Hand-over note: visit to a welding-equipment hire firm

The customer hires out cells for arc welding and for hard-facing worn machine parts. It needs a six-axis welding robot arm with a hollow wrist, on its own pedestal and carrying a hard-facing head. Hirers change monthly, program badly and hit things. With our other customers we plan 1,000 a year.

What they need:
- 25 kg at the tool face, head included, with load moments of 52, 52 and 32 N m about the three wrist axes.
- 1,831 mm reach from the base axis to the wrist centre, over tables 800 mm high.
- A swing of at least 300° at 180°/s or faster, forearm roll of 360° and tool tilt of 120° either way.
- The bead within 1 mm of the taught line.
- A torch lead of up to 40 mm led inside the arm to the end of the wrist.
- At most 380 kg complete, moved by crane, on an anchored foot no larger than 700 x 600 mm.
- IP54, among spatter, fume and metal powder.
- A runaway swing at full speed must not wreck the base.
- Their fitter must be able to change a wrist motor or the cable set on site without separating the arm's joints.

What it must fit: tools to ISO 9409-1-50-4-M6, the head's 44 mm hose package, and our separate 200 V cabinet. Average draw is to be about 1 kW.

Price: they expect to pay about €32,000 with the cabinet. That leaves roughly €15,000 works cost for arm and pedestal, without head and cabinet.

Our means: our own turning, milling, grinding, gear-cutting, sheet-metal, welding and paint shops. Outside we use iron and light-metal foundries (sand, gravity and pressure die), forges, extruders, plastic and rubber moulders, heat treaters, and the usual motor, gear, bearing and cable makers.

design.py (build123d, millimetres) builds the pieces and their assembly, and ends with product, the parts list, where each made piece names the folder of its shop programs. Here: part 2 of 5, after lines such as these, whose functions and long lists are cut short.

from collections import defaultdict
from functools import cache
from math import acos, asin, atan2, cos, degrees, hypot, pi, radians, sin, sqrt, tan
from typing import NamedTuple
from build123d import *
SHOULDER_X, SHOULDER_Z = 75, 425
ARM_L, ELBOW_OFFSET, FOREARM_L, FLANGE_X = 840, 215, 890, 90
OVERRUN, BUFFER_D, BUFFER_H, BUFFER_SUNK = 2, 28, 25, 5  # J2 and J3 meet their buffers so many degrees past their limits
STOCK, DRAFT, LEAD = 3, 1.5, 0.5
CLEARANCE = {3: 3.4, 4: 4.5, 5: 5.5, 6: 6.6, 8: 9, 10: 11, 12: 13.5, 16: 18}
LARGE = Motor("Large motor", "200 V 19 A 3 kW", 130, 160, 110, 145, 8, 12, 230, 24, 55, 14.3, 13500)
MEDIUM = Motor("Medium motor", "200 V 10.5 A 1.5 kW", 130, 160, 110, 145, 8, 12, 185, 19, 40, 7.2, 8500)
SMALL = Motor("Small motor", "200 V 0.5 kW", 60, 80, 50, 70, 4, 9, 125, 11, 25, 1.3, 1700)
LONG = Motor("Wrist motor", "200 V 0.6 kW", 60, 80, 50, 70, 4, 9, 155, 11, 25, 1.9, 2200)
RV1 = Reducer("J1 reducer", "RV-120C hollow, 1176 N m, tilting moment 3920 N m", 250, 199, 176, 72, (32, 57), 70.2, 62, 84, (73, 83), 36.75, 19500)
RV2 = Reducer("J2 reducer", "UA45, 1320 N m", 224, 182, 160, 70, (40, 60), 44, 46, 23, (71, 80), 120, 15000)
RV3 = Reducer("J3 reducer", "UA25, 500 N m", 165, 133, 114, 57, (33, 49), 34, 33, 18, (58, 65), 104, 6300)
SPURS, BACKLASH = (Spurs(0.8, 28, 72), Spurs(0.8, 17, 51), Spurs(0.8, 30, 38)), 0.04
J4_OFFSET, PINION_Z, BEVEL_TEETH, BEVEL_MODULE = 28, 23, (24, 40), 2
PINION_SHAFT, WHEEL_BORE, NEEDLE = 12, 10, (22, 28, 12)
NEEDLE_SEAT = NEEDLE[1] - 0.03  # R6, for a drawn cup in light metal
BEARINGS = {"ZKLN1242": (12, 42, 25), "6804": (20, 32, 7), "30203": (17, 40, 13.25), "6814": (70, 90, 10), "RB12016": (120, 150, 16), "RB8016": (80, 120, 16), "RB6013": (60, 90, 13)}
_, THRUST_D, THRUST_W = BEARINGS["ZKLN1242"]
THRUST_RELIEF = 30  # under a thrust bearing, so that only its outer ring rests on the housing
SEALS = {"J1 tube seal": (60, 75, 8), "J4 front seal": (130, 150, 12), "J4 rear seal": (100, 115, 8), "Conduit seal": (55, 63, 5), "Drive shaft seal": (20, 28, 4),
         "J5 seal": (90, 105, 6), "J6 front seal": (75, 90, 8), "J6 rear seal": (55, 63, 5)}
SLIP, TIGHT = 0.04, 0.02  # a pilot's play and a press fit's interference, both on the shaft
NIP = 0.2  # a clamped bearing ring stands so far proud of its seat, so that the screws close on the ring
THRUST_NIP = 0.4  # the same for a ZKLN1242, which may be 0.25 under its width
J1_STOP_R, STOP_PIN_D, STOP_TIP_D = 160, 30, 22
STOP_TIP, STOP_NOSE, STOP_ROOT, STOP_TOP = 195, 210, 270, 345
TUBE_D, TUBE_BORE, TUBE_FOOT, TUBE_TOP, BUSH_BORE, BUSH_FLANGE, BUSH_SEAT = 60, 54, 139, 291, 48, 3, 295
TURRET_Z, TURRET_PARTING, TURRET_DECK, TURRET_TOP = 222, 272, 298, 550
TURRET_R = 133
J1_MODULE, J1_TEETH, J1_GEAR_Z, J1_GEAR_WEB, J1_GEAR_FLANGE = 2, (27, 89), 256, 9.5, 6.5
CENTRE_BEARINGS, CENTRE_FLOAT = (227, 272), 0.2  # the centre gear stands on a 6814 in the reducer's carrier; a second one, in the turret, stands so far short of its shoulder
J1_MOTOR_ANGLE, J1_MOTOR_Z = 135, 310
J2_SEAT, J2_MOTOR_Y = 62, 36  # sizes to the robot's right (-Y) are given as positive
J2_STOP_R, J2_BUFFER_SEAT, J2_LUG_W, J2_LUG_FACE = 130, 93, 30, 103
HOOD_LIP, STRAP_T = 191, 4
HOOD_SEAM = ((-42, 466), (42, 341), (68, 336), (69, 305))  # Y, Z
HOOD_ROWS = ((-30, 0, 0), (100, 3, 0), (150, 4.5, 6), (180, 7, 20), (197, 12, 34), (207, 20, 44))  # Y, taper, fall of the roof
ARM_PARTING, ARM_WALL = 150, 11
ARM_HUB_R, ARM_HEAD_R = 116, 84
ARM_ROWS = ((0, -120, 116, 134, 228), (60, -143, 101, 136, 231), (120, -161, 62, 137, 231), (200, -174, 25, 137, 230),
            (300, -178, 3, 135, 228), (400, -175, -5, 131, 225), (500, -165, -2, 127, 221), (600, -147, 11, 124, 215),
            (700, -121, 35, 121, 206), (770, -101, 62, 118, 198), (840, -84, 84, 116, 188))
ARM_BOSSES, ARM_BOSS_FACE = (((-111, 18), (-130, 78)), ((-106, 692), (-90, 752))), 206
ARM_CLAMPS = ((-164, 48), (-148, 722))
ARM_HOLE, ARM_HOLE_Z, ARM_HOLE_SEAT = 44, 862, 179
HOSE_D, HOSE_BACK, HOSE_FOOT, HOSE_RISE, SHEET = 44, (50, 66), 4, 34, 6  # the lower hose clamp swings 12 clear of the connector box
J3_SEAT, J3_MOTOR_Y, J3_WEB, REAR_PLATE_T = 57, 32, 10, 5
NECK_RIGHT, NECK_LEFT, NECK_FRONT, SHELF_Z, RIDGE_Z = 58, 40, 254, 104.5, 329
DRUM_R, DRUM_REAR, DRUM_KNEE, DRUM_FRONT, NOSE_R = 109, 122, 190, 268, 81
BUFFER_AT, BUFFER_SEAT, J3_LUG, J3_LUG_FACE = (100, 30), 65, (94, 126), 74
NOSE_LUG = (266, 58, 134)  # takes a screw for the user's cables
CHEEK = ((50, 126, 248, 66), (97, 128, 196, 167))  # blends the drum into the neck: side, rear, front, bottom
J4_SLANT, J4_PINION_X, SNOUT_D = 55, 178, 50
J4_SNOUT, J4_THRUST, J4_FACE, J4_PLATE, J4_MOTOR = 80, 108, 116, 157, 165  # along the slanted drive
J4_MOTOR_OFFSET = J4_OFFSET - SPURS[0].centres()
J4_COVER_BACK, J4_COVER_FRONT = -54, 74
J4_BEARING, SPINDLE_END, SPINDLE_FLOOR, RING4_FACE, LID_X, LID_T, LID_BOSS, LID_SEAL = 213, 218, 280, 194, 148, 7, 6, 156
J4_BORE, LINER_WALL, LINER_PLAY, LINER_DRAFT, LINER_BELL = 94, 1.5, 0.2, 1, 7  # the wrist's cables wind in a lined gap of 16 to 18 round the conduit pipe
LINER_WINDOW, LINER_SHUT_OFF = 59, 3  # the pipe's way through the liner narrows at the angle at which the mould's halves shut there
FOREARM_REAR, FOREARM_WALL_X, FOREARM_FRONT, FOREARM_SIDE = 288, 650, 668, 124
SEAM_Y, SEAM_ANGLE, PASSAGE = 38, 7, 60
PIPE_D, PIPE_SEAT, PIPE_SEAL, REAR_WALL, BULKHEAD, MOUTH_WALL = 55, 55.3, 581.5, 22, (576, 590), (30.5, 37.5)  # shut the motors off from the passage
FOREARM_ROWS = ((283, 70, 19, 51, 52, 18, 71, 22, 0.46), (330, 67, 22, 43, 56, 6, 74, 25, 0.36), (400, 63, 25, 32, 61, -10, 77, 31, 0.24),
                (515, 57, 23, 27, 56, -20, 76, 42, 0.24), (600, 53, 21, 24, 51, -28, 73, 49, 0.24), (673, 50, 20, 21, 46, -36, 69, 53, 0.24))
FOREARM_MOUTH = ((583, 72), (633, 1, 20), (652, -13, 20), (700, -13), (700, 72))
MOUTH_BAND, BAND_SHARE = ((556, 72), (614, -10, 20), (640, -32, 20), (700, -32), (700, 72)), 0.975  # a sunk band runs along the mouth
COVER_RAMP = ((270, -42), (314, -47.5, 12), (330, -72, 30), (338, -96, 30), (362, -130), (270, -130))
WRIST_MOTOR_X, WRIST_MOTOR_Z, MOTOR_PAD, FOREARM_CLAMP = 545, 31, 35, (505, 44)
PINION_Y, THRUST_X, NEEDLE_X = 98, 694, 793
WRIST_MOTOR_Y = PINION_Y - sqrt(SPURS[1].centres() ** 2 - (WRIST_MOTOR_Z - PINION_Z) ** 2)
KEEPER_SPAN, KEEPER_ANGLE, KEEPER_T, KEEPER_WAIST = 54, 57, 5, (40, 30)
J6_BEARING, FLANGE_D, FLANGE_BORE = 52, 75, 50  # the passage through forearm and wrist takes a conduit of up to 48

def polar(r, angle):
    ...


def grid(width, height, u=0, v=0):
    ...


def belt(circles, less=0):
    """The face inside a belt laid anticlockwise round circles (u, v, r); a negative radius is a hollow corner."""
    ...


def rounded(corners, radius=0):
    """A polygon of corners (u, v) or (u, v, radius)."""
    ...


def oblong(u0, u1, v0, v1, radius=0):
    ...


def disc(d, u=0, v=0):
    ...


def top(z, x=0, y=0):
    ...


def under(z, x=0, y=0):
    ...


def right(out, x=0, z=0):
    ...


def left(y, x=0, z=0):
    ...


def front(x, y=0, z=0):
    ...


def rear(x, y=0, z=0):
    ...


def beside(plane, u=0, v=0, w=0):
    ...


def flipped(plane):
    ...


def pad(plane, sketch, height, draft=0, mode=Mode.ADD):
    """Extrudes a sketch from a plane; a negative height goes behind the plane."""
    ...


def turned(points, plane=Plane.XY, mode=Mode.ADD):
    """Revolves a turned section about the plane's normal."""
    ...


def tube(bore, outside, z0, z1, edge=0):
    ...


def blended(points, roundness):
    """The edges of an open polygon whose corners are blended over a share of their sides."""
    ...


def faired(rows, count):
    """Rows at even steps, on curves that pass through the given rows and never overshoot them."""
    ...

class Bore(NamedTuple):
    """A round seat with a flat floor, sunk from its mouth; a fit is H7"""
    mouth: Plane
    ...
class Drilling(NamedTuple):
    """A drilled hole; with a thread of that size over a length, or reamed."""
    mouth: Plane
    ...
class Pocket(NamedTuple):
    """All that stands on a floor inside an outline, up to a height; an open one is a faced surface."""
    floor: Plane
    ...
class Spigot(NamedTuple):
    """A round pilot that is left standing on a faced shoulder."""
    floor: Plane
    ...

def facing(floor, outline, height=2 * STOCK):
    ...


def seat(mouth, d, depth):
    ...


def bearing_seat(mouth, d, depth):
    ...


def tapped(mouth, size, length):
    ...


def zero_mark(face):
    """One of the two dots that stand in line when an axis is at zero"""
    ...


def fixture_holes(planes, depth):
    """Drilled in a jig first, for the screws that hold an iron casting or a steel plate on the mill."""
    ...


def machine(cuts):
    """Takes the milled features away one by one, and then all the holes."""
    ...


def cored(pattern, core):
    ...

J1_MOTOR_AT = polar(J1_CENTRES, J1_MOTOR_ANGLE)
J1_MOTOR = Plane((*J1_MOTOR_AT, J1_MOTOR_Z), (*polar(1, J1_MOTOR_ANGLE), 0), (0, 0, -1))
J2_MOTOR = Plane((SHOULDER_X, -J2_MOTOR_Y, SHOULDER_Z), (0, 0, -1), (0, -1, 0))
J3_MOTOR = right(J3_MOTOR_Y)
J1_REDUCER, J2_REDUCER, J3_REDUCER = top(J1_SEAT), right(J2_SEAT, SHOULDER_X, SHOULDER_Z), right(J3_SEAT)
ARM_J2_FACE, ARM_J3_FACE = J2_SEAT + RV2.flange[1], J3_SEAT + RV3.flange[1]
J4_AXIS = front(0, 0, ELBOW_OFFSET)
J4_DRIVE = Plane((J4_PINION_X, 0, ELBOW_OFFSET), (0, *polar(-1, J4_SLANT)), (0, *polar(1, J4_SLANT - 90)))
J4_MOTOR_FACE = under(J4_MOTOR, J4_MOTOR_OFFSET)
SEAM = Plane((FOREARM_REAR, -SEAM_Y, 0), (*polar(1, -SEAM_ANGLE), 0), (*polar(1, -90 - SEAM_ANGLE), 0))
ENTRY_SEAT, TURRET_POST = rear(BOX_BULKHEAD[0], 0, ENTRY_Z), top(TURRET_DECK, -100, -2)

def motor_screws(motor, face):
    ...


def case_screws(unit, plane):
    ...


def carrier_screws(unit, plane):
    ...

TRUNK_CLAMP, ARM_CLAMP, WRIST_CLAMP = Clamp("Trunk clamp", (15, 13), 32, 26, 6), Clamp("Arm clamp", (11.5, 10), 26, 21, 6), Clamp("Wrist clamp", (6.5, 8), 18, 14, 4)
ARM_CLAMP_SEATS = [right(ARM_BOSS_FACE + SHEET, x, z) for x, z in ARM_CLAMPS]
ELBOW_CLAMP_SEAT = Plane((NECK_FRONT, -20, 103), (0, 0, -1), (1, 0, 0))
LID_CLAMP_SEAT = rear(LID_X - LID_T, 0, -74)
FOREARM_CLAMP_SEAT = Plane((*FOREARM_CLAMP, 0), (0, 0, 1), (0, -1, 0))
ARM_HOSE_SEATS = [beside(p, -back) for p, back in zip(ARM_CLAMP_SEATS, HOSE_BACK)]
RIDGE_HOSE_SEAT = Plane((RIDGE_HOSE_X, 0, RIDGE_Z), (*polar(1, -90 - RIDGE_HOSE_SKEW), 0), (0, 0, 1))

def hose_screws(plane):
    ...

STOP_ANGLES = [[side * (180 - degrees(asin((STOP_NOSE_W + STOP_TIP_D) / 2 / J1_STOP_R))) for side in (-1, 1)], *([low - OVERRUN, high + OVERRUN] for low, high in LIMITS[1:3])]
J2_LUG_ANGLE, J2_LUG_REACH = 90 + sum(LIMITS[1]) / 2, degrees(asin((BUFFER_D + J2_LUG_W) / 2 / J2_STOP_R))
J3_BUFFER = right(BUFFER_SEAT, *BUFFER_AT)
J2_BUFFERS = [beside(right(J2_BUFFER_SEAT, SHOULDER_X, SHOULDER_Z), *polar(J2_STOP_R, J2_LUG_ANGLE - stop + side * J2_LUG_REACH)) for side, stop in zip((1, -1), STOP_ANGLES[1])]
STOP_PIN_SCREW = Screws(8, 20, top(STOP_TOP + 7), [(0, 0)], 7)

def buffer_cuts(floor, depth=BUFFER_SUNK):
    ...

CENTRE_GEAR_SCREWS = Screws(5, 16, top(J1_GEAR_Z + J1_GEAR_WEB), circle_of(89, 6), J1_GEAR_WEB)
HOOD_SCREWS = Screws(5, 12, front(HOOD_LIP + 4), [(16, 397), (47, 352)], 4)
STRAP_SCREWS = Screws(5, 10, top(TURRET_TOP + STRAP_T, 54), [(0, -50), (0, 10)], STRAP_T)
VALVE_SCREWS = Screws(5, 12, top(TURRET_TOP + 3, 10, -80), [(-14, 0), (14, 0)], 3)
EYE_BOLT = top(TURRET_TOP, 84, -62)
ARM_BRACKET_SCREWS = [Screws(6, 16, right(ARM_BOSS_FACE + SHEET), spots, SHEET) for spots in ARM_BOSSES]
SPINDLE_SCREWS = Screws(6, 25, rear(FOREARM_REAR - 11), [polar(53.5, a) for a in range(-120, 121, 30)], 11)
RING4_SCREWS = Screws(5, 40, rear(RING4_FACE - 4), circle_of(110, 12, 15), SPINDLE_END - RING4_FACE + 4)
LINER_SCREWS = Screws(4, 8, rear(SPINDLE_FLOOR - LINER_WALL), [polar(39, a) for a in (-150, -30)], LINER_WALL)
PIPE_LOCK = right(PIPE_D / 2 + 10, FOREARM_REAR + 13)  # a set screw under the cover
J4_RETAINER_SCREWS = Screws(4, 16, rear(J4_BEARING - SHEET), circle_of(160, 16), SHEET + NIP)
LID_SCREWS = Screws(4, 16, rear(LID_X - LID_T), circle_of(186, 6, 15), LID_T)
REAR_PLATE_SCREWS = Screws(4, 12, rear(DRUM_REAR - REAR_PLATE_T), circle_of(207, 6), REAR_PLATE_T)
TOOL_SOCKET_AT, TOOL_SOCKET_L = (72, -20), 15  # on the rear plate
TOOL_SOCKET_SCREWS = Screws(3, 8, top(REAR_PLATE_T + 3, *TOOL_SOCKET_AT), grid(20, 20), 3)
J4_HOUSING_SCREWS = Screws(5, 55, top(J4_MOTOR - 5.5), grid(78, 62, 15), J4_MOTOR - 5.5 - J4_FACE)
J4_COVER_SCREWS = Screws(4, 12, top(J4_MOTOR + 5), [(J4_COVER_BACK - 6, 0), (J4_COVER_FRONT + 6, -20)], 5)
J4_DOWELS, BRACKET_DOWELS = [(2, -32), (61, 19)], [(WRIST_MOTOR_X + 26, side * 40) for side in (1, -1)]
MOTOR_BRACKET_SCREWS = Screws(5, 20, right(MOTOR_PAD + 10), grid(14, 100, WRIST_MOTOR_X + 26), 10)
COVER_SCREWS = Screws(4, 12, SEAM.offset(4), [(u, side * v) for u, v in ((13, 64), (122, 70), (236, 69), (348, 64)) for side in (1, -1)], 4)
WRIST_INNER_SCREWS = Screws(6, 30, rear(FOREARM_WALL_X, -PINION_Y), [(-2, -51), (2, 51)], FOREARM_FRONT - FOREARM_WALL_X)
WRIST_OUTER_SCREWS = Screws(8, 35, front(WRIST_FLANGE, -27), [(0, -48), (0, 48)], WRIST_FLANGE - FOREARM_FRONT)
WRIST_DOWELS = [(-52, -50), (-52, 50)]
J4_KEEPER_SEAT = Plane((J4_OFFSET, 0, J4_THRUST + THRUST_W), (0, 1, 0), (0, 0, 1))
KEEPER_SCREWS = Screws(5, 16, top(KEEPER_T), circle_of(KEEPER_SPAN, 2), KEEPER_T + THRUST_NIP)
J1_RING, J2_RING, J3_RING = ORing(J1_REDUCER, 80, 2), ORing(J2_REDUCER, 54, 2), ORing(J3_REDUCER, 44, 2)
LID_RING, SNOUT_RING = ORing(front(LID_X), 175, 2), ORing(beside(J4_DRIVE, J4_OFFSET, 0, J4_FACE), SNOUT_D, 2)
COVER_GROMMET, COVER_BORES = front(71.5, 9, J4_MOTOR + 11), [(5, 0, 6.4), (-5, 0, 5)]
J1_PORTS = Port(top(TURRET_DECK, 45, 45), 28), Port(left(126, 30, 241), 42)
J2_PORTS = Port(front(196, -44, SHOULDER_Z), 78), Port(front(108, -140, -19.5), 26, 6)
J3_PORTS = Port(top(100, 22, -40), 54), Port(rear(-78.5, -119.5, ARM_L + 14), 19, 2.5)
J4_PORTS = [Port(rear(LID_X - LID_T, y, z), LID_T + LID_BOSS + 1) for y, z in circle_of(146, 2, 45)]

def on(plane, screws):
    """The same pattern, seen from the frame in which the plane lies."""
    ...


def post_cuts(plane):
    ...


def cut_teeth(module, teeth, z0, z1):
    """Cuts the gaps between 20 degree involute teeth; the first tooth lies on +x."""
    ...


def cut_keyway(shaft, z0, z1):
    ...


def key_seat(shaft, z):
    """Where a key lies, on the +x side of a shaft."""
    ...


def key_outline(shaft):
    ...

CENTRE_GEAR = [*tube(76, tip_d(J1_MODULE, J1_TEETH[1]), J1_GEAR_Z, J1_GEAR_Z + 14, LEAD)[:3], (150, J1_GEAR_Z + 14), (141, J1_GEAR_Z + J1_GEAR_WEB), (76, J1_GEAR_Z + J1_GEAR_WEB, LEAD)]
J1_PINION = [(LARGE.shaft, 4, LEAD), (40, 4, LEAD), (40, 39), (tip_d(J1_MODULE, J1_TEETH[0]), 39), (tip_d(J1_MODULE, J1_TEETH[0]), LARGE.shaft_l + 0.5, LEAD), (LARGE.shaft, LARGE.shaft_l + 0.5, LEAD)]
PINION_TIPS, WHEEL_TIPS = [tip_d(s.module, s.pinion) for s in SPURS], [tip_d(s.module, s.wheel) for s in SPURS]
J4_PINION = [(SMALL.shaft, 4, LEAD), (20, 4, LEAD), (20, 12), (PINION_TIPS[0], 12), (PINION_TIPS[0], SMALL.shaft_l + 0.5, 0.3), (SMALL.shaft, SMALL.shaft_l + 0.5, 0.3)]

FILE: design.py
WHEEL_HUB, WHEEL_FACES = 17, ((11, 19), (7, 17), (7, 17))  # that of J4 runs over its keeper's screws, with its nut in a recess
SPUR_WHEELS = [[(WHEEL_BORE, 0, 0.3), (18, 0, 0.3), (18, z0), (tip, z0), (tip, z1, 0.3), *[(20, z1, 0.3), (20, WHEEL_HUB)] * (z1 > WHEEL_HUB), (WHEEL_BORE, WHEEL_HUB, 0.3)]
               for tip, (z0, z1) in zip(WHEEL_TIPS, WHEEL_FACES)]
SHAFT_SUNK = 5.5  # the bearing stands back from the forearm's end, which leaves the hob its run-out
SHAFT_SHOULDER, SHAFT_END, COUPLING, TAIL, TAIL_KEY = FOREARM_FRONT - SHAFT_SUNK - WRIST_MOTOR_X, THRUST_X - 6 - WRIST_MOTOR_X, (11, 43), 28, 36
SHAFT_SEAT, SHAFT_TRACK, SHAFT_TEETH = 20 + TIGHT / 2, SHAFT_SHOULDER - 11.5, SHAFT_END - 11  # one diameter for the seal and the bearing
SHAFT_NECKS = {1: 11.4, 2: 21.4}  # just under the roots of the teeth


def drive_shaft_section(k):
    neck = SHAFT_NECKS[k]
    return [(0, TAIL), (LONG.shaft - TIGHT, TAIL, LEAD), (LONG.shaft - TIGHT, COUPLING[1] + 1), (19, COUPLING[1] + 1, LEAD), (19, SHAFT_TRACK - 2), (SHAFT_SEAT, SHAFT_TRACK),
            (SHAFT_SEAT, SHAFT_SHOULDER), *([(21.4, SHAFT_SHOULDER), (21.4, SHAFT_SHOULDER + 1.2), (neck, SHAFT_SHOULDER + 1.2)] if neck < SHAFT_SEAT else [(neck, SHAFT_SHOULDER)]),
            (neck, SHAFT_TEETH), (PINION_TIPS[k], SHAFT_TEETH), (PINION_TIPS[k], SHAFT_END, 0.3), (0, SHAFT_END)]


TEETH = {"centre_gear": (J1_MODULE, J1_TEETH[1], J1_GEAR_Z, J1_GEAR_Z + 14), "j1_pinion": (J1_MODULE, J1_TEETH[0], 39, LARGE.shaft_l + 0.5),
         "j4_pinion": (SPURS[0].module, SPURS[0].pinion, 12, SMALL.shaft_l + 0.5),
         **{f"j{k + 4}_wheel": (SPURS[k].module, SPURS[k].wheel, *WHEEL_FACES[k]) for k in range(3)},
         **{f"j{k + 4}_drive_shaft": (SPURS[k].module, SPURS[k].pinion, SHAFT_TEETH, SHAFT_END) for k in (1, 2)}}


def centre_gear_cuts():
    return CENTRE_GEAR_SCREWS.holes()


def make_centre_gear():
    with BuildPart() as gear:
        turned(CENTRE_GEAR)
        machine(centre_gear_cuts())
        cut_teeth(*TEETH["centre_gear"])
    return gear.part


def make_j1_pinion():
    with BuildPart() as gear:
        turned(J1_PINION)
        cut_keyway(LARGE.shaft, 0, 60)
        cut_teeth(*TEETH["j1_pinion"])
    return gear.part


def make_j4_pinion():
    with BuildPart() as gear:
        turned(J4_PINION)
        cut_keyway(SMALL.shaft, 0, 30)
        cut_teeth(*TEETH["j4_pinion"])
    return gear.part


def make_spur_wheel(k):
    with BuildPart() as gear:
        turned(SPUR_WHEELS[k])
        cut_keyway(WHEEL_BORE, 0, WHEEL_HUB)
        cut_teeth(*TEETH[f"j{k + 4}_wheel"])
    return gear.part


def make_j4_wheel():
    return make_spur_wheel(0)


def make_j5_wheel():
    return make_spur_wheel(1)


def make_j6_wheel():
    return make_spur_wheel(2)


def drive_shaft_cuts():
    return [Pocket(key_seat(LONG.shaft, TAIL_KEY), key_outline(LONG.shaft), LONG.shaft)]


def make_drive_shaft(k):
    with BuildPart() as shaft:
        turned(drive_shaft_section(k))
        machine(drive_shaft_cuts())
        cut_teeth(*TEETH[f"j{k + 4}_drive_shaft"])
    return shaft.part


def make_j5_drive_shaft():
    return make_drive_shaft(1)


def make_j6_drive_shaft():
    return make_drive_shaft(2)


def make_pinion_washer():
    with BuildPart() as washer:
        with BuildSketch():
            Circle(17)
            Circle(CLEARANCE[8] / 2, mode=Mode.SUBTRACT)
        extrude(amount=3)
    return washer.part


# ======== Turret

TURRET_PLAN = [(178, -76, 26), (178, 82, 26), (*J1_MOTOR_AT, 90), (0, 0, TURRET_R + 1)]
TURRET_WALL = [(202.5, TURRET_PARTING, 0), (SHOULDER_X + 4, SHOULDER_Z + 8, 120), (-12, TURRET_TOP + STOCK - 14, 14), (9, SHOULDER_Z, 60), (-56, TURRET_PARTING, 0)]


@cache
def turret_casting():
    with BuildPart() as wall:
        pad(right(110), belt(TURRET_WALL), -100)
        pad(front(-70), rounded([(-99, 270), (-28, 270), (-34, 570), (-93, 570)]), 290, mode=Mode.INTERSECT)
        fillet([e for f in wall.faces() if abs(f.normal_at().Y) > 0.9 for e in f.edges() if e.center().Z > 281], 5)
    with BuildPart() as turret:
        turned([(0, TURRET_Z - STOCK), (2 * TURRET_R - 3, TURRET_Z - STOCK), (2 * TURRET_R, TURRET_PARTING), (0, TURRET_PARTING)])
        loft([top(240) * belt([(x / 20, y / 20, TURRET_R - 16 + r / 20) for x, y, r in TURRET_PLAN]), top(TURRET_PARTING) * belt(TURRET_PLAN)], ruled=True)
        fillet(turret.edges(Select.NEW), 6)
        sump = pad(top(TURRET_PARTING), disc(84, *J1_MOTOR_AT), -40, DRAFT, Mode.PRIVATE)  # under the pinion
        add(sump.fillet(8, sump.edges().group_by(Axis.Z)[0]))
        deck = pad(top(TURRET_PARTING), belt(TURRET_PLAN), TURRET_DECK + 2 - TURRET_PARTING, DRAFT, Mode.PRIVATE)
        add(deck.fillet(14, deck.edges().group_by(Axis.Z)[-1]))
        pad(top(280), disc(170, *J1_MOTOR_AT), J1_MOTOR_Z + STOCK - 280, DRAFT)
        fillet(turret.edges(Select.NEW), 3)
        add(wall.part)
        fillet([e for e in turret.edges(Select.NEW) if e.center().Y > -30 and e.length > 100], 6)
        pad(top(280), belt([(J1_STOP_R, 0, 32), (J1_STOP_R, -36, 11)]), STOP_TOP + 10 - 280, DRAFT)  # the stop pin's socket
        loft([top(z) * oblong(174 + less, 201 - less, -45, y, 4) for z, y, less in ((282, 66, 0), (345, 64, 1.3), (436, 6, 3.2))], ruled=True)  # front gusset
        turned([(0, TURRET_Z - STOCK), (184, TURRET_Z - STOCK), (181, 270, 4), (0, 270)], mode=Mode.SUBTRACT)  # gear room
    return turret.part


TURRET_HOLES = fixture_holes([top(TURRET_DECK + 2, x, y) for x, y in ((160, 88), (125, 60), (85, 108), (-30, -110))], 83)


def turret_cuts():
    carrier, pin_screw = carrier_screws(RV2, J2_REDUCER), on(top(0, J1_STOP_R), STOP_PIN_SCREW)
    lip = rounded([(-29.5, 445.5), (41.5, 340), (90, 331), (90, 460), (-29.5, 460)], 8.5)
    return [facing(under(TURRET_Z), disc(2 * TURRET_R + 4)), Bore(under(TURRET_Z), 188, 51), seat(under(TURRET_Z), RV1.barrel, 13),
            Bore(under(STOP_ROOT - 36, J1_STOP_R), 52, 36), Bore(under(STOP_ROOT, J1_STOP_R), STOP_PIN_D, STOP_TOP - STOP_ROOT, 0, True),
            bearing_seat(under(273), BEARINGS["6814"][1], CENTRE_BEARINGS[1] + BEARINGS["6814"][2] + CENTRE_FLOAT - 273), Bore(under(282), 84, 2), seat(under(284), *SEALS["J1 tube seal"][1:]),
            Bore(under(BUSH_SEAT - BUSH_FLANGE), TUBE_D, BUSH_FLANGE), Bore(under(BUSH_SEAT), TUBE_BORE, 12), *case_screws(RV1, J1_REDUCER).threads(),
            facing(flipped(J1_MOTOR), disc(172)), seat(flipped(J1_MOTOR), LARGE.pilot, 8), Bore(flipped(J1_MOTOR).offset(-8), 66, 50), Bore(flipped(J1_MOTOR).offset(-58), 38, 11),
            *motor_screws(LARGE, J1_MOTOR).threads(), *post_cuts(TURRET_POST),
            Bore(J1_PORTS[0].plug.offset(4), 22, 4), J1_PORTS[0].drilling(), *pin_screw.counterbores(4), *pin_screw.holes(),
            facing(top(TURRET_TOP), oblong(-30, 125, -100, -28)), STRAP_SCREWS.threads()[0], *VALVE_SCREWS.threads(), tapped(EYE_BOLT, 12, 23.5),
            Bore(J2_REDUCER.offset(38), 226, 10), Bore(J2_REDUCER.offset(28), 188, 26), seat(J2_REDUCER.offset(2), RV2.carrier, 2), *carrier.holes(back=True),
            Bore(J2_REDUCER, 50, 20), J2_RING.recess(), *buffer_cuts(J2_BUFFERS[0], BUFFER_SUNK + 0.5), *buffer_cuts(J2_BUFFERS[1], BUFFER_SUNK + 0.5),
            Bore(flipped(J2_MOTOR).offset(8), 164, 8), seat(flipped(J2_MOTOR), LARGE.pilot, 7), *carrier.counterbores(13), *motor_screws(LARGE, J2_MOTOR).threads(),
            Bore(J1_PORTS[1].plug.offset(8), 14, 8), J1_PORTS[1].drilling(), zero_mark(left(TURRET_R - 1.5, 0, TURRET_Z + 4)),
            Pocket(front(HOOD_LIP), lip, 12), *HOOD_SCREWS.threads(), Bore(J2_PORTS[0].plug.offset(6), 14, 6), J2_PORTS[0].drilling(), zero_mark(front(199, -86, SHOULDER_Z))]


def make_turret():
    with BuildPart() as turret:
        add(turret_casting())
        machine(TURRET_HOLES + turret_cuts())
    return turret.part


def hood_section(y, less, fall):
    return right(-y) * belt([(177, 335, 24), (85 + fall / 2, 437 - fall / 2, 116 - fall / 2), (28, 521 - fall, 32), (44, 359, 48)], less)


@cache
def hood_skin():
    with BuildPart() as skin:
        loft([hood_section(*row) for row in faired(HOOD_ROWS, 20)])
    return skin.part


@cache
def hood_room():
    with BuildPart() as room:
        loft([hood_section(*row) for row in ((-40, 10, 0), (100, 10, 0), (150, 10.5, 6), (178, 12, 20), (193, 16, 33), (201, 22, 42))], ruled=True)
    return room.part


def hood_seam():
    return pad(front(-20), rounded([*HOOD_SEAM, (-60, 305), (-60, 466)]), 240, mode=Mode.PRIVATE)


@cache
def motor_hood_casting():
    with BuildPart() as hood:
        add(hood_skin())
        add(hood_room(), mode=Mode.SUBTRACT)
        add(hood_seam(), mode=Mode.SUBTRACT)
    return hood.part


def motor_hood_cuts():
    return [Pocket(top(TURRET_TOP), oblong(42, 66, -45, 26, 8.5), 5), STRAP_SCREWS.threads(8)[1], *HOOD_SCREWS.counterbores(7), *HOOD_SCREWS.holes()]


def make_motor_hood():
    with BuildPart() as hood:
        add(motor_hood_casting())
        machine(motor_hood_cuts())
    return hood.part


def make_hood_strap():
    with BuildPart() as strap:
        with BuildSketch():
            add(oblong(-9, 9, -59, 19, 6))
            with Locations(*STRAP_SCREWS.spots):
                Circle(CLEARANCE[5] / 2, mode=Mode.SUBTRACT)
        extrude(amount=STRAP_T)
    return strap.part


# ======== Lower arm

def arm_section(z, back, fore, inner, outer, widest=ARM_PARTING):
    """A flat outer face between a narrow front bevel and a wide rear one."""
    def side(shape, depth):
        return blended([((back + fore) / 2 + u * (fore - back) / 2, -widest - v * (depth - widest), z) for u, v in shape], 0.22)
    return Face(Wire(side([(1, 0), (0.96, 0.62), (0.68, 1), (-0.45, 1), (-0.97, 0.42), (-1, 0)], outer)
                     + side([(-1, 0), (-0.98, 0.45), (-0.8, 1), (0.8, 1), (0.98, 0.45), (1, 0)], inner)))


def arm_end(row, reach, fullness):
    """Rows that close the arm round a hub."""
    z, back, fore, inner, outer = row
    return [(z + reach * s, back * c, fore * c, ARM_PARTING + (inner - ARM_PARTING) * c ** 0.4, ARM_PARTING + (outer - ARM_PARTING) * c ** fullness)
            for c, s in (polar(1, a) for a in (14, 28, 42, 56, 70, 83))]


@cache
def arm_skin():
    rows = [*arm_end(ARM_ROWS[0], -ARM_HUB_R, 1.1)[::-1], *ARM_ROWS, *arm_end(ARM_ROWS[-1], ARM_HEAD_R, 0.7)]
    with BuildPart() as skin:
        loft([arm_section(*row) for row in faired(rows, 56)])
        pad(right(ARM_PARTING - 3), disc(222), ARM_J2_FACE - STOCK - ARM_PARTING + 3, DRAFT)
        pad(right(ARM_PARTING - 3), disc(161, 0, ARM_L), ARM_J3_FACE - STOCK - ARM_PARTING + 3, DRAFT)
        for x, z in (*ARM_BOSSES[0], *ARM_BOSSES[1]):
            pad(right(ARM_PARTING + 4), oblong(x - 11, x + 20, z - 12, z + 12, 9), ARM_BOSS_FACE - ARM_PARTING - 2, DRAFT)
    return skin.part


@cache
def arm_room():
    """The core, with its two necks: through the floor of the J2 seat and through the head's outer face."""
    rows = [(-84, -40, 40, 157, 178), (-60, -70, 72, 157, 195), (-35, -86, 90, 157, 209), (0, -94, 101, 157, 217), (60, -113, 86, 157, 220), (120, -140, 48, 156, 220),
            *((z, back + ARM_WALL + 3, fore - ARM_WALL, inner + ARM_WALL, outer - ARM_WALL) for z, back, fore, inner, outer in ARM_ROWS[3:8]),
            (700, -96, 22, 133, 195), (770, -76, 48, 136, 186), (840, -66, 66, 138, 172), (896, -34, 34, 140, 165)]
    with BuildPart() as room:
        loft([arm_section(*row, row[3] + 0.25 * (row[4] - row[3])) for row in faired(rows, 30)])
        add(arm_necks(), clean=False)
    return room.part


def arm_necks():
    return [pad(right(172), disc(63), -72, DRAFT, Mode.PRIVATE), pad(right(155), disc(ARM_HOLE - 5, 0, ARM_HOLE_Z), 65, DRAFT, Mode.PRIVATE)]


def arm_lug(axis, outline, buffer_seat):
    """A drafted stop lug on the arm's inner side; it has the outline where the buffer's rim meets it. Both are cast to one height, as feet for the first set-up."""
    root = ARM_PARTING - 6
    grown = Face(outline.outer_wire().offset_2d((root - buffer_seat - BUFFER_H + 2) * tan(radians(DRAFT))))
    pad(axis.offset(root), grown, J3_LUG_FACE - STOCK - root, DRAFT)


@cache
def arm_pattern():
    with BuildPart() as arm:
        add(arm_skin())
        for face, z, d, depth in ((ARM_J2_FACE, 0, RV2.barrel, 21), (ARM_J3_FACE, ARM_L, RV3.barrel, 17)):
            pad(right(face - STOCK), disc(d - 42, 0, z), depth, 10, Mode.SUBTRACT)  # the wide rim feeds the hub
        arm_lug(right(0), rounded(grid(44, J2_LUG_W, J2_STOP_R + 8), 5).rotate(Axis.Z, J2_LUG_ANGLE), J2_BUFFER_SEAT)
        radius, angle = hypot(*BUFFER_AT), degrees(atan2(BUFFER_AT[1], BUFFER_AT[0]))
        back, fore = (angle - stop + side * degrees(asin(BUFFER_D / 2 / radius)) for side, stop in zip((1, -1), STOP_ANGLES[2]))
        arm_lug(right(0, 0, ARM_L), rounded([*(polar(r, back) for r in J3_LUG), *(polar(r, fore) for r in J3_LUG[::-1])], 5), BUFFER_SEAT)
        turned([(0, 181), (ARM_HOLE - 2, 181), (ARM_HOLE + 40, 195), (0, 195)], right(0, 0, ARM_HOLE_Z), Mode.SUBTRACT)
    return arm.part


@cache
def lower_arm_casting():
    return cored(arm_pattern(), arm_room())


J2_LUG_TOP, J3_LUG_TOP = left(-J2_LUG_FACE, *polar(J2_STOP_R + 8, J2_LUG_ANGLE)), left(-J3_LUG_FACE, -6, ARM_L - 103)


def lower_arm_cuts():
    hub, head = left(-ARM_J2_FACE), left(-ARM_J3_FACE, 0, ARM_L)
    return [Bore(right(192, 0, ARM_HOLE_Z), ARM_HOLE, 192 - ARM_HOLE_SEAT + 4, 0, True), *(Bore(right(ARM_BOSS_FACE + 12, x + 2, z), 40, 12) for x, z in (*ARM_BOSSES[0], *ARM_BOSSES[1])),
            *ARM_BRACKET_SCREWS[0].threads(), *ARM_BRACKET_SCREWS[1].threads(), facing(J2_LUG_TOP, disc(64), 35), facing(J3_LUG_TOP, rounded(grid(110, 70), 11)),
            facing(hub, disc(226)), seat(hub, RV2.barrel, 21), seat(hub.offset(-21), 68, 12), *case_screws(RV2, right(J2_SEAT)).threads(),
            facing(head, disc(165)), seat(head, RV3.barrel, 17), Bore(head.offset(-17), 30, 7), *case_screws(RV3, right(J3_SEAT, 0, ARM_L)).threads()]


ARM_OUTLETS = [J2_PORTS[1].drilling(), J3_PORTS[1].drilling(), zero_mark(front(110.5, -ARM_J2_FACE - 4)), zero_mark(top(ARM_L + 79.5, 0, -ARM_J3_FACE - 4))]


def make_lower_arm():
    with BuildPart() as arm:
        add(lower_arm_casting())
        machine(lower_arm_cuts() + ARM_OUTLETS)
    return arm.part


HUB_PLUG, HEAD_PLUG = tube(0, 68 + 4 * TIGHT, 0, 4, LEAD), tube(0, ARM_HOLE + 4 * TIGHT, 0, 4, LEAD)


def make_hub_plug():
    with BuildPart() as plug:
        turned(HUB_PLUG)
    return plug.part


def make_head_plug():
    with BuildPart() as plug:
        turned(HEAD_PLUG)
    return plug.part


def arm_bracket_cuts(k):
    return [*ARM_BRACKET_SCREWS[k].holes(), *ARM_CLAMP.screws(ARM_CLAMP_SEATS[k], SHEET).threads(SHEET), *hose_screws(ARM_HOSE_SEATS[k]).threads(SHEET)]


def make_arm_bracket(k):
    (x0, z0), (x1, z1) = ARM_BOSSES[k]
    x, z = ARM_CLAMPS[k]
    end = x - HOSE_BACK[k] - 13
    with BuildPart() as bracket:
        pad(right(ARM_BOSS_FACE), belt([(x0, z0, 9), (x1, z1, 9), (end, z + 9, 7), (end, z - 9, 7)]), SHEET)
        machine(arm_bracket_cuts(k))
    return bracket.part


def make_lower_bracket():
    return make_arm_bracket(0)


def make_upper_bracket():
    return make_arm_bracket(1)


# ======== Elbow

NECK_OUTLINE = [(0, 0, 91), (122, 108, 134), (246, 200, 9), (134, 200, 9), (117, 110, -8), (-40, 74, 28)]
NECK_POCKET = [(150, 17, 30), (205, 55, 26), (232, 82, 10)]
NOSE_CORE = 135

@cache
def elbow_pattern():
    with BuildPart() as boss:  # carries the J4 drive
        pad(right(0), oblong(J4_PINION_X - 42, J4_PINION_X + 43, 94, 280, 8), -130, DRAFT)
        split(bisect_by=J4_DRIVE.offset(J4_FACE + STOCK), keep=Keep.BOTTOM)
        split(bisect_by=Plane(J4_DRIVE.from_local_coords((-44, 0, 0)), z_dir=J4_DRIVE.x_dir), keep=Keep.TOP)
    with BuildPart() as drum:
        turned([(0, DRUM_REAR - 6), (2 * DRUM_R, DRUM_REAR - 6), (2 * DRUM_R, DRUM_KNEE), (2 * NOSE_R - 3, DRUM_FRONT + 6), (0, DRUM_FRONT + 6)], J4_AXIS)
        fillet(drum.edges().filter_by(GeomType.CIRCLE).sort_by(Axis.X)[1], 40)
        loft([front(x, 0, ELBOW_OFFSET) * rounded([(-w - 24, r - 22), (w + 24, r - 22), (w, r - 1), (0, r), (-w, r - 1)])
              for x, w, r in ((DRUM_REAR - 6, 15, 117), (222, 15, 117), (DRUM_FRONT + 6, 10, 83))], ruled=True)  # the ridge
        pad(top(90), rounded([(DRUM_REAR - 2, 120), (DRUM_REAR - 4.5, 0), (DRUM_REAR - 2, -120), (DRUM_FRONT + 2, -120), (DRUM_FRONT + 4.5, 0), (DRUM_FRONT + 2, 120)]), 250, mode=Mode.INTERSECT)
    with BuildPart() as skin:
        side = pad(right(0), belt(NECK_OUTLINE), NECK_RIGHT, DRAFT, Mode.PRIVATE)
        add(side.fillet(7, side.edges().group_by(Axis.Y)[0]))
        pad(right(0), belt(NECK_OUTLINE), -NECK_LEFT, DRAFT)
        pad(right(NECK_RIGHT), oblong(45, 108, 65, 130, 8), -6, 20, Mode.SUBTRACT)  # the step over the buffer
        for width in (26, -NECK_LEFT):
            pad(right(0), oblong(6, 80, 96, SHELF_Z + STOCK, 2), width, DRAFT)  # the shelf's pad
        pad(right(0), oblong(236, NOSE_LUG[0], NOSE_LUG[2] - 10, NOSE_LUG[2] + 12, 4), -NOSE_LUG[1] - 10, DRAFT)
        add(drum.part)
        add(boss.part)
        loft([right(side) * oblong(back, fore, bottom, ELBOW_OFFSET - 25, 10) for side, back, fore, bottom in CHEEK], ruled=True)
        pad(right(50), disc(168), 35, DRAFT)
        pad(right(50), oblong(-24, 84, 81, 101, 5), 14, 2)  # equipment pads
        pad(right(50), belt([(152, 44, 14), (173, 63, 14)]), 14, 10)
        fillet(skin.edges(Select.NEW), 4)
        pad(right(50), rounded(grid(50, 42, BUFFER_AT[0] - 6, BUFFER_AT[1]), 6), 20, 3)
    return skin.part


@cache
def elbow_room():
    with BuildPart() as room:
        turned([(0, 112), (190, 112), (190, LID_X - STOCK), (171, LID_X - STOCK), (171, 164), (184, 174), (184, 196), (174, J4_BEARING - STOCK, 2), (NOSE_CORE, J4_BEARING - STOCK), (NOSE_CORE, 280), (0, 280)], J4_AXIS)
        pad(top(88), oblong(127, LID_X - LID_T, -22, 22, 5), 40)  # cable way
        pad(right(-NECK_LEFT), belt([(0, 0, 83), *NECK_POCKET, (-40, 69, 20)]), NECK_LEFT + J3_MOTOR_Y - STOCK, DRAFT)  # motor bay
        pad(right(J3_MOTOR_Y - STOCK), belt([(108, -14, 12), *NECK_POCKET, (108, 80, 12)], 4), 19, 10)
    return room.part


@cache
def elbow_housing_casting():
    return cored(elbow_pattern(), elbow_room())


SIDE_THREADS = [tapped(right(64, x, z), 8, 10) for x, z in ((-14, 92), (72, 92), (152, 44), (173, 63))]  # these and the shelf's stay open, for the user's equipment
SHELF_THREADS = [tapped(top(SHELF_Z, x, y), 6, 9) for x, y in grid(50, 42, 43, 7)]


def elbow_housing_cuts():
    carrier = carrier_screws(RV3, J3_REDUCER)
    nose, back = J4_AXIS.offset(DRUM_FRONT), rear(DRUM_REAR, 0, ELBOW_OFFSET)
    shoulder, (_, outside, width) = rear(J4_BEARING + NIP, 0, ELBOW_OFFSET), BEARINGS["RB12016"]
    return [facing(right(82), disc(172)), Bore(right(82), 139, 23), seat(J3_REDUCER.offset(2), RV3.carrier, 2), *carrier.holes(back=True), Bore(J3_REDUCER, 40, J3_WEB + 1), J3_RING.recess(),
            *buffer_cuts(J3_BUFFER), *SIDE_THREADS,
            Bore(left(-J3_MOTOR_Y + 4), 161, 4), seat(flipped(J3_MOTOR), MEDIUM.pilot, J3_SEAT - J3_WEB - J3_MOTOR_Y), *motor_screws(MEDIUM, J3_MOTOR).threads(),
            facing(nose, disc(182)), seat(nose, *SEALS["J4 front seal"][1:]), Bore(nose.offset(-12), NOSE_CORE + 2 * STOCK, 30), zero_mark(beside(nose, 0, 80)), tapped(front(*NOSE_LUG), 8, 16),
            Pocket(ELBOW_CLAMP_SEAT, rounded(grid(51, 32), 8.5), 4), *ARM_CLAMP.screws(ELBOW_CLAMP_SEAT, 11).threads(),
            facing(top(RIDGE_Z), oblong(118, 232, -24, 24)), *hose_screws(RIDGE_HOSE_SEAT).threads(),
            Pocket(top(SHELF_Z), oblong(0, 86, -32, 46, 11), 5), *SHELF_THREADS,
            Bore(J3_PORTS[0].plug.offset(4), 14, 4), J3_PORTS[0].drilling(), zero_mark(top(83, 0, -78)),
            Pocket(back, belt([(0, 0, DRUM_R + 1), (0, -40, 82)]), 7), Bore(back, 196, LID_X - DRUM_REAR, 0, True),
            Bore(shoulder.offset(STOCK + NIP), 169, STOCK + NIP), seat(shoulder, outside + SLIP / 2, width - NIP),
            *on(top(ELBOW_OFFSET), LID_SCREWS).threads(), *on(top(ELBOW_OFFSET), REAR_PLATE_SCREWS).threads(),
            facing(J4_DRIVE.offset(J4_FACE), oblong(-48, 72, -46, 46)), SNOUT_RING.recess(), seat(SNOUT_RING.floor(), SNOUT_D, 48), *on(J4_DRIVE, J4_HOUSING_SCREWS).threads()]


RETAINER_THREADS = on(top(ELBOW_OFFSET), J4_RETAINER_SCREWS).threads()


def make_elbow_housing():
    with BuildPart() as housing:
        add(elbow_housing_casting())
        machine(elbow_housing_cuts() + RETAINER_THREADS)
    return housing.part


SPINDLE_PILOT = 68
SPINDLE_SEAT, SPINDLE_SHOULDER, SPINDLE_TRACK = BEARINGS["RB12016"][0] + TIGHT / 2, J4_BEARING + BEARINGS["RB12016"][2], SEALS["J4 front seal"][0]
J4_SPINDLE = [(J4_BORE, SPINDLE_END, LEAD), (SPINDLE_SEAT, SPINDLE_END, LEAD), (SPINDLE_SEAT, SPINDLE_SHOULDER), (SPINDLE_TRACK, SPINDLE_SHOULDER, LEAD),
              (SPINDLE_TRACK, DRUM_FRONT + 2), (149, DRUM_FRONT + 2, 1), (149, FOREARM_REAR, 1), (SPINDLE_PILOT - SLIP, FOREARM_REAR), (SPINDLE_PILOT - SLIP, FOREARM_REAR + 3, LEAD),
              (PASSAGE, FOREARM_REAR + 3, 1), (PASSAGE, SPINDLE_FLOOR, 1), (J4_BORE, SPINDLE_FLOOR)]


def cable_notch(toward, less=0):
    """The way of the wrist's cables past the conduit pipe"""
    return belt([(*polar(r, toward + angle), 8.5) for r, angle in ((10, 0), (36, -27), (36, -9), (36, 9), (36, 27))], less)


SPINDLE_MARK = zero_mark(top(74.5, DRUM_FRONT + 6))


def j4_spindle_cuts():
    return [*RING4_SCREWS.threads(), *SPINDLE_SCREWS.counterbores(FOREARM_REAR - SPINDLE_SCREWS.grip - SPINDLE_END, 10.5), Pocket(front(SPINDLE_FLOOR - 1), cable_notch(-90), 13),
            *SPINDLE_SCREWS.holes(back=True), *(tapped(flipped(p), 4, 10) for p in LINER_SCREWS.planes(LINER_WALL + FOREARM_REAR - SPINDLE_FLOOR))]


def make_j4_spindle():
    with BuildPart() as spindle:
        turned(J4_SPINDLE, front(0))
        machine([*j4_spindle_cuts(), SPINDLE_MARK])
    return spindle.part


SLEEVE_TRACK, LID_SEAL_D, LID_SEAL_W = SEALS["J4 rear seal"]
SEAL_SLEEVE = [(J4_BORE, LID_SEAL, 1), (SLEEVE_TRACK, LID_SEAL, LEAD), (SLEEVE_TRACK, RING4_FACE - 4), (120, RING4_FACE - 4, LEAD), (120, RING4_FACE), (SLEEVE_TRACK - SLIP, RING4_FACE),
               (SLEEVE_TRACK - SLIP, RING4_FACE + 6, LEAD), (J4_BORE, RING4_FACE + 6, LEAD)]
LINER_RIM, LINER_END = LID_SEAL - LINER_BELL - LINER_WALL, FOREARM_REAR + REAR_WALL + 4


def liner_body(less):
    """The liner's outside, or with its wall taken off, its inside: a bell mouth, a cup and a chute through the notch."""
    r, bell, floor = J4_BORE / 2 - LINER_PLAY - less, LINER_BELL + less, SPINDLE_FLOOR - less
    with BuildPart() as body:
        with BuildSketch():
            with BuildLine():
                RadiusArc((LID_SEAL - bell, r + bell), (LID_SEAL, r), -bell)
                Polyline((LID_SEAL, r), (floor, r - (floor - LID_SEAL) * tan(radians(LINER_DRAFT))), (floor, 0), (LINER_RIM - less, 0), (LINER_RIM - less, r + bell), (LID_SEAL - bell, r + bell))
            make_face()
        revolve(axis=Axis.X)
        pad(front(floor), cable_notch(-90, LINER_PLAY + less), LINER_END - floor, LINER_DRAFT)
    return body.part


def liner_room():
    with BuildPart() as room:
        add(liner_body(LINER_WALL))
        pad(front(SPINDLE_FLOOR - LINER_WALL), disc(LINER_WINDOW), LINER_END - SPINDLE_FLOOR + LINER_WALL, LINER_SHUT_OFF)
    return room.part


def make_cable_liner():  # keeps the wrist's cables off every metal edge across J4
    with BuildPart() as liner:
        add(liner_body(0))
        add(liner_room(), mode=Mode.SUBTRACT)
        machine(LINER_SCREWS.holes())
    return liner.part


def seal_sleeve_cuts():
    return RING4_SCREWS.holes(0, 4)


def make_seal_sleeve():  # keeps the grease from the cables
    with BuildPart() as sleeve:
        turned(SEAL_SLEEVE, front(0))
        machine(seal_sleeve_cuts())
    return sleeve.part


GEAR_ROOM_LID = [(130, LID_X - LID_T, 2), (196 - 4 * SLIP, LID_X - LID_T, LEAD), (196 - 4 * SLIP, LID_X, LEAD), (160, LID_X), (160, LID_X + LID_BOSS, LEAD), (132, LID_X + LID_BOSS),
                 (123, LID_SEAL + LID_SEAL_W + 2, LEAD), (104, LID_SEAL + LID_SEAL_W + 2, LEAD), (104, LID_SEAL + LID_SEAL_W), (LID_SEAL_D, LID_SEAL + LID_SEAL_W), (LID_SEAL_D, LID_SEAL - 1)]


def gear_room_lid_cuts():
    return [*LID_SCREWS.holes(), *WRIST_CLAMP.screws(LID_CLAMP_SEAT, 7).threads(), *(port.drilling() for port in J4_PORTS)]


def make_gear_room_lid():
    with BuildPart() as lid:
        turned(GEAR_ROOM_LID, front(0))
        machine([LID_RING, *gear_room_lid_cuts()])
    return lid.part


def make_j4_retainer():
    with BuildPart() as ring:
        with BuildSketch():
            Circle(84)
            Circle(70.5, mode=Mode.SUBTRACT)
        extrude(amount=SHEET)
        machine(j4_retainer_cuts())
    return ring.part


def j4_retainer_cuts():
    return J4_RETAINER_SCREWS._replace(heads=top(SHEET)).holes()


@cache
def rear_plate_blank():
    with BuildPart() as plate:
        with BuildSketch():
            Circle(DRUM_R)
            Circle(PIPE_D / 2 + 1, mode=Mode.SUBTRACT)
            with Locations(TOOL_SOCKET_AT):
                Circle(8, mode=Mode.SUBTRACT)
        extrude(amount=REAR_PLATE_T)
    return plate.part


REAR_PLATE_SEAT = seat(top(REAR_PLATE_T), SEALS["Conduit seal"][1], REAR_PLATE_T - 1)
REAR_PLATE_HOLES = [*TOOL_SOCKET_SCREWS.threads(REAR_PLATE_T), *REAR_PLATE_SCREWS._replace(heads=top(REAR_PLATE_T)).holes()]


def make_rear_plate():
    with BuildPart() as plate:
        add(rear_plate_blank())
        machine([REAR_PLATE_SEAT, *REAR_PLATE_HOLES])
    return plate.part


CONDUIT_PIPE = tube(FLANGE_BORE, PIPE_D, DRUM_REAR - REAR_PLATE_T - 3, BULKHEAD[1] + 2, 0.8)


def make_conduit_pipe():  # turns with the forearm; with its set screw slack it draws out rearward, for work on the harness
    with BuildPart() as pipe:
        turned(CONDUIT_PIPE, front(0))
    return pipe.part


J4_OUTLINE = (-44, 68, -39, 39, 7)


@cache
def j4_drive_housing_casting():
    with BuildPart() as housing:
        pad(top(J4_PLATE + 2), oblong(*J4_OUTLINE), J4_FACE - J4_PLATE - 4, DRAFT)
        pad(top(J4_FACE - 2), disc(SNOUT_D + 6, J4_OFFSET), J4_SNOUT - J4_FACE, DRAFT)
    return housing.part


def keeper_outline(less=0):
    return belt([(KEEPER_SPAN / 2, 0, 5.5), (0, 0, 19), (-KEEPER_SPAN / 2, 0, 5.5), (0, 0, 19)], less)


def thrust_bearing_cuts(keeper, room):
    """The seat of a pinion's thrust bearing, under a room for its keeper."""
    floor, depth = keeper.offset(-THRUST_NIP), room + THRUST_NIP
    return [Bore(keeper.offset(room), THRUST_D + 2, depth), Pocket(floor, keeper_outline(-0.8), depth), seat(floor, THRUST_D, THRUST_W - THRUST_NIP), *on(keeper, KEEPER_SCREWS).threads()]


def dowel_hole(mouth, depth=10):
    return Drilling(mouth, 6, depth, reamed=True)


def j4_drive_housing_cuts():
    room, snout = J4_PLATE - J4_THRUST - THRUST_W, under(J4_SNOUT, J4_OFFSET)
    return [facing(top(J4_PLATE), oblong(-46, 70, -41, 41)), Bore(top(J4_PLATE, J4_MOTOR_OFFSET), 30, room + THRUST_NIP), *thrust_bearing_cuts(J4_KEEPER_SEAT, room),
            Bore(top(J4_THRUST, J4_OFFSET), THRUST_RELIEF, 3), Bore(top(J4_PLATE, J4_OFFSET), WHEEL_TIPS[0] + 3, room - WHEEL_FACES[0][0] + 1.5),
            Drilling(top(J4_THRUST, J4_OFFSET), NEEDLE[0] + 1, J4_THRUST - J4_SNOUT + 3), *(dowel_hole(top(J4_PLATE, u, v)) for u, v in J4_DOWELS),
            *J4_HOUSING_SCREWS.holes(J4_MOTOR - 5.5 - J4_PLATE, J4_HOUSING_SCREWS.grip + 2),
            facing(snout, disc(SNOUT_D + 8)), Spigot(under(J4_FACE, J4_OFFSET), SNOUT_D - SLIP, 170, J4_FACE - J4_SNOUT), seat(snout, NEEDLE_SEAT, NEEDLE[2] + 1)]


def make_j4_drive_housing():
    with BuildPart() as housing:
        add(j4_drive_housing_casting())
        machine(j4_drive_housing_cuts())
    return housing.part


def j4_motor_plate_cuts():
    return [seat(flipped(J4_MOTOR_FACE), SMALL.pilot, 8.5), *motor_screws(SMALL, J4_MOTOR_FACE).threads(8), *J4_HOUSING_SCREWS.counterbores(5.5), *J4_HOUSING_SCREWS.holes(0, 2.5), *J4_COVER_SCREWS.threads(8),
            *(dowel_hole(top(J4_MOTOR, u, v), 9) for u, v in J4_DOWELS)]


@cache
def j4_motor_plate_blank():
    with BuildPart() as plate:
        pad(top(J4_PLATE), rounded([(-67, -12), (-50, -39), (87, -39), (87, -10), (72, 39), (-50, 39), (-67, 12)], 6), J4_MOTOR - J4_PLATE)
    return plate.part


def make_j4_motor_plate():
    with BuildPart() as plate:
        add(j4_motor_plate_blank())
        machine(j4_motor_plate_cuts())
    return plate.part


@cache
def j4_cover_pattern():
    with BuildPart() as cover:
        pad(top(J4_MOTOR - 2), oblong(J4_COVER_BACK, J4_COVER_FRONT, -40.5, 40.5, 15), SMALL.length + 11, DRAFT)
        fillet(cover.edges().group_by(Axis.Z)[-1], 9)
        for u, v in J4_COVER_SCREWS.spots:
            pad(top(J4_MOTOR - 2), belt([(u, v, 7), (0.7 * u, v, 10)]), 8.5, 2)
    return cover.part


@cache
def j4_cover_room():
    with BuildPart() as room:
        pad(top(J4_MOTOR - 2), oblong(J4_COVER_BACK + 5, J4_COVER_FRONT - 5, -35.5, 35.5, 10), SMALL.length + 7, 1.1)
        fillet(room.edges().group_by(Axis.Z)[-1], 4)
    return room.part


@cache
def j4_motor_cover_casting():
    return cored(j4_cover_pattern(), j4_cover_room())


def j4_motor_cover_cuts():
    return [facing(under(J4_MOTOR), oblong(J4_COVER_BACK - 15, J4_COVER_FRONT + 15, -42, 42)), *J4_COVER_SCREWS.holes(-1, back=True),
            Pocket(rear(J4_COVER_BACK, 0, J4_MOTOR + 5), oblong(-18, 18, -12, 0, 5.5), 15), Pocket(front(J4_COVER_FRONT, -20, J4_MOTOR + 5), oblong(-18, 13, 0, 12, 5.5), 15),
            Pocket(COVER_GROMMET.offset(-4), oblong(-13, 13, -19, 11, 5.5), 8)]


def make_j4_motor_cover():
    with BuildPart() as cover:
        add(j4_motor_cover_casting())
        machine(j4_motor_cover_cuts())
    return cover.part


# ======== Forearm

def seam_y(x):
    return -SEAM_Y - (x - FOREARM_REAR) * tan(radians(SEAM_ANGLE))


def forearm_section(row, wall=0):
    x, side, flat, shoulder_y, shoulder_z, top_y, high, cover_flat, roundness = row
    if wall:  # thicker along the seam, for the cover's screws
        half = [(side - wall, 0), (side - wall - 1.5, flat - 2), (shoulder_y - 4, shoulder_z - wall), (top_y + 4, high - 13.5), (seam_y(x) + 12, high - 12), (-103, high - 13),
                (5 - FOREARM_SIDE, cover_flat - 3), (4 - FOREARM_SIDE, 0)]
    else:
        half = [(side, 0), (side - 1.5, flat), (shoulder_y, shoulder_z), (top_y, high - 2), (seam_y(x) + 12, high), (-104, high - 3), (1 - FOREARM_SIDE, cover_flat), (-FOREARM_SIDE - 0.5, 0)]
    return Face(Wire(blended([(x, y, z) for y, z in half], roundness) + blended([(x, y, -z) for y, z in half[::-1]], roundness)))


@cache
def forearm_skin(wall=0):
    """The outside of forearm and cover together; with a wall, the room in them."""
    with BuildPart() as skin:
        loft([forearm_section(row, wall) for row in faired(FOREARM_ROWS, 12)])
    return skin.part


@cache
def forearm_room():
    with BuildPart() as room:
        add(forearm_skin(6))
        pad(front(FOREARM_REAR + REAR_WALL), disc(400), FOREARM_WALL_X - 2 - FOREARM_REAR - REAR_WALL, mode=Mode.INTERSECT)
        for side in (1, -1):
            pad(right(MOTOR_PAD + 2), oblong(WRIST_MOTOR_X + 4, WRIST_MOTOR_X + 40, side * 33, side * 80, 5), -20, mode=Mode.SUBTRACT)
        (back, fore), (inner, outer) = BULKHEAD, MOUTH_WALL
        pad(top(-90), rounded([(back, 80), (back, -outer, 8), (660, -outer), (660, -inner), (fore + 2, -inner, 3), (fore + 2, 80)]), 180, mode=Mode.SUBTRACT)
        pad(FOREARM_CLAMP_SEAT.offset(2), rounded(grid(36, 22), 5), -20, mode=Mode.SUBTRACT)
        pad(front(FOREARM_REAR - 10), disc(PIPE_D - 2 * STOCK), fore - FOREARM_REAR + 20)
        pad(front(back - 1), disc(PIPE_D + 5), 6, 45)  # leads the pipe in
    return room.part


def forearm_openings():
    """The cover's window and the mouth, each drafted both ways from the middle plane."""
    window = [(270, seam_y(270) - 2), (270, -150), (FOREARM_WALL_X - STOCK, -150), (FOREARM_WALL_X - STOCK, seam_y(FOREARM_WALL_X) - 2)]
    return [pad(top(-height), rounded(outline), height, 1.1, Mode.PRIVATE) for outline in (window, FOREARM_MOUTH) for height in (80, -80)]


@cache
def forearm_pattern():
    with BuildPart() as band:
        for height in (80, -80):
            pad(top(-height), rounded(MOUTH_BAND), height, 3)
        loft([scale(forearm_section(row), BAND_SHARE, about=(row[0], 0, 0), mode=Mode.PRIVATE).face() for row in faired(FOREARM_ROWS, 12)], mode=Mode.SUBTRACT)
    with BuildPart() as forearm:
        add(forearm_skin())
        add(band.part, mode=Mode.SUBTRACT, clean=False)
        pad(right(140), rounded([(FOREARM_REAR - 2, -90), (FOREARM_FRONT + 2, -90), (FOREARM_FRONT + 4, 0), (FOREARM_FRONT + 2, 90), (FOREARM_REAR - 2, 90), (FOREARM_REAR - 4, 0)]), -230, mode=Mode.INTERSECT)
        for opening in forearm_openings():
            add(opening, mode=Mode.SUBTRACT, clean=False)
    return forearm.part


@cache
def forearm_casting():
    return cored(forearm_pattern(), forearm_room())


def forearm_cuts():
    end, seam_l = front(FOREARM_FRONT), (FOREARM_WALL_X - FOREARM_REAR) / cos(radians(SEAM_ANGLE))
    shafts = [beside(end, -WRIST_MOTOR_Y, side * WRIST_MOTOR_Z) for side in (1, -1)]
    return [facing(rear(FOREARM_REAR), oblong(-46, 74, -75, 75)), seat(rear(FOREARM_REAR), SPINDLE_PILOT, 4), seat(rear(FOREARM_REAR + 4), PIPE_SEAT, 20),
            Pocket(rear(FOREARM_REAR + REAR_WALL + 2), cable_notch(90), REAR_WALL + 2), *SPINDLE_SCREWS.threads(),
            facing(end, oblong(-127, -8, -72, 72)), Bore(end, SEALS["Conduit seal"][1] + 2, FOREARM_FRONT - BULKHEAD[1]), seat(front(BULKHEAD[1]), SEALS["Conduit seal"][1], BULKHEAD[1] - PIPE_SEAL),
            Bore(front(BULKHEAD[1]), PIPE_SEAT, 15, 0, True), *(Bore(p, 24, 24) for p in shafts),
            *(Bore(p, SEALS["Drive shaft seal"][1], SHAFT_SUNK + SHAFT_SHOULDER - SHAFT_TRACK, 0, True) for p in shafts), *(bearing_seat(p, BEARINGS["6804"][1], SHAFT_SUNK + BEARINGS["6804"][2]) for p in shafts),
            *WRIST_INNER_SCREWS.holes(-5, back=True), *WRIST_OUTER_SCREWS.threads(20), *(dowel_hole(beside(end, *at)) for at in WRIST_DOWELS),
            Pocket(right(-seam_y(FOREARM_WALL_X)), oblong(FOREARM_WALL_X - 22, FOREARM_WALL_X, -86, 86, 10.5), 44),
            Pocket(right(MOTOR_PAD), oblong(WRIST_MOTOR_X - 8, WRIST_MOTOR_X + 49, -62, 62, 8.5), 45), *MOTOR_BRACKET_SCREWS.threads(), *(dowel_hole(right(MOTOR_PAD, *at)) for at in BRACKET_DOWELS),
            Pocket(FOREARM_CLAMP_SEAT, rounded(grid(44, 32), 10.5), 4), *WRIST_CLAMP.screws(FOREARM_CLAMP_SEAT, 7).threads(), tapped(PIPE_LOCK.offset(5), 4, 17),
            Pocket(SEAM, oblong(-16, seam_l, -90, 90, 10.5), 8), *COVER_SCREWS.threads()]


def make_forearm():
    with BuildPart() as forearm:
        add(forearm_casting())
        machine(forearm_cuts())
    return forearm.part


def beyond_the_seam(skin, ramp, end):
    """The cover's share of a skin, in the frame of the seam."""
    with BuildPart() as shell:
        add(skin)
        pad(top(-90), rounded(ramp), 180, mode=Mode.SUBTRACT)
    with BuildPart() as cover:
        add(SEAM.to_local_coords(shell.part))
        pad(top(-2), oblong(1, end, -95, 95), 95, DRAFT, Mode.INTERSECT)
    return cover.part


@cache
def forearm_cover_pattern():
    return beyond_the_seam(forearm_skin(), COVER_RAMP, 373)


@cache
def forearm_cover_room():
    return beyond_the_seam(forearm_skin(6), [(270, -20), (322, -20), (325, -52), (335, -71, 30), (343, -94, 30), (369, -130), (270, -130)], 386)


@cache
def forearm_cover_casting():
    return cored(forearm_cover_pattern(), forearm_cover_room())


def forearm_cover_cuts():
    screws = COVER_SCREWS._replace(heads=top(COVER_SCREWS.grip))
    end = Plane(SEAM.location.inverse() * front(FOREARM_WALL_X - 0.5).location)
    return [facing(under(0), oblong(-2, 376, -80, 80)), *screws.holes(back=True),
            *(Pocket(p, oblong(-5.5, 5.5, *sorted((-4 * v / abs(v), 16 * v / abs(v))), 5.2), 58) for p, (_, v) in zip(screws.planes(), screws.spots)),
            facing(end, oblong(-128, -76, -74, 74), 12)]


def make_forearm_cover():
    with BuildPart() as cover:
        add(forearm_cover_casting())
        machine(forearm_cover_cuts())
    return cover.part


MOTOR_ANGLE, SKIM = (41, 68, 11, 121), 1  # legs, wall and length of the angle, whose outer faces are milled square
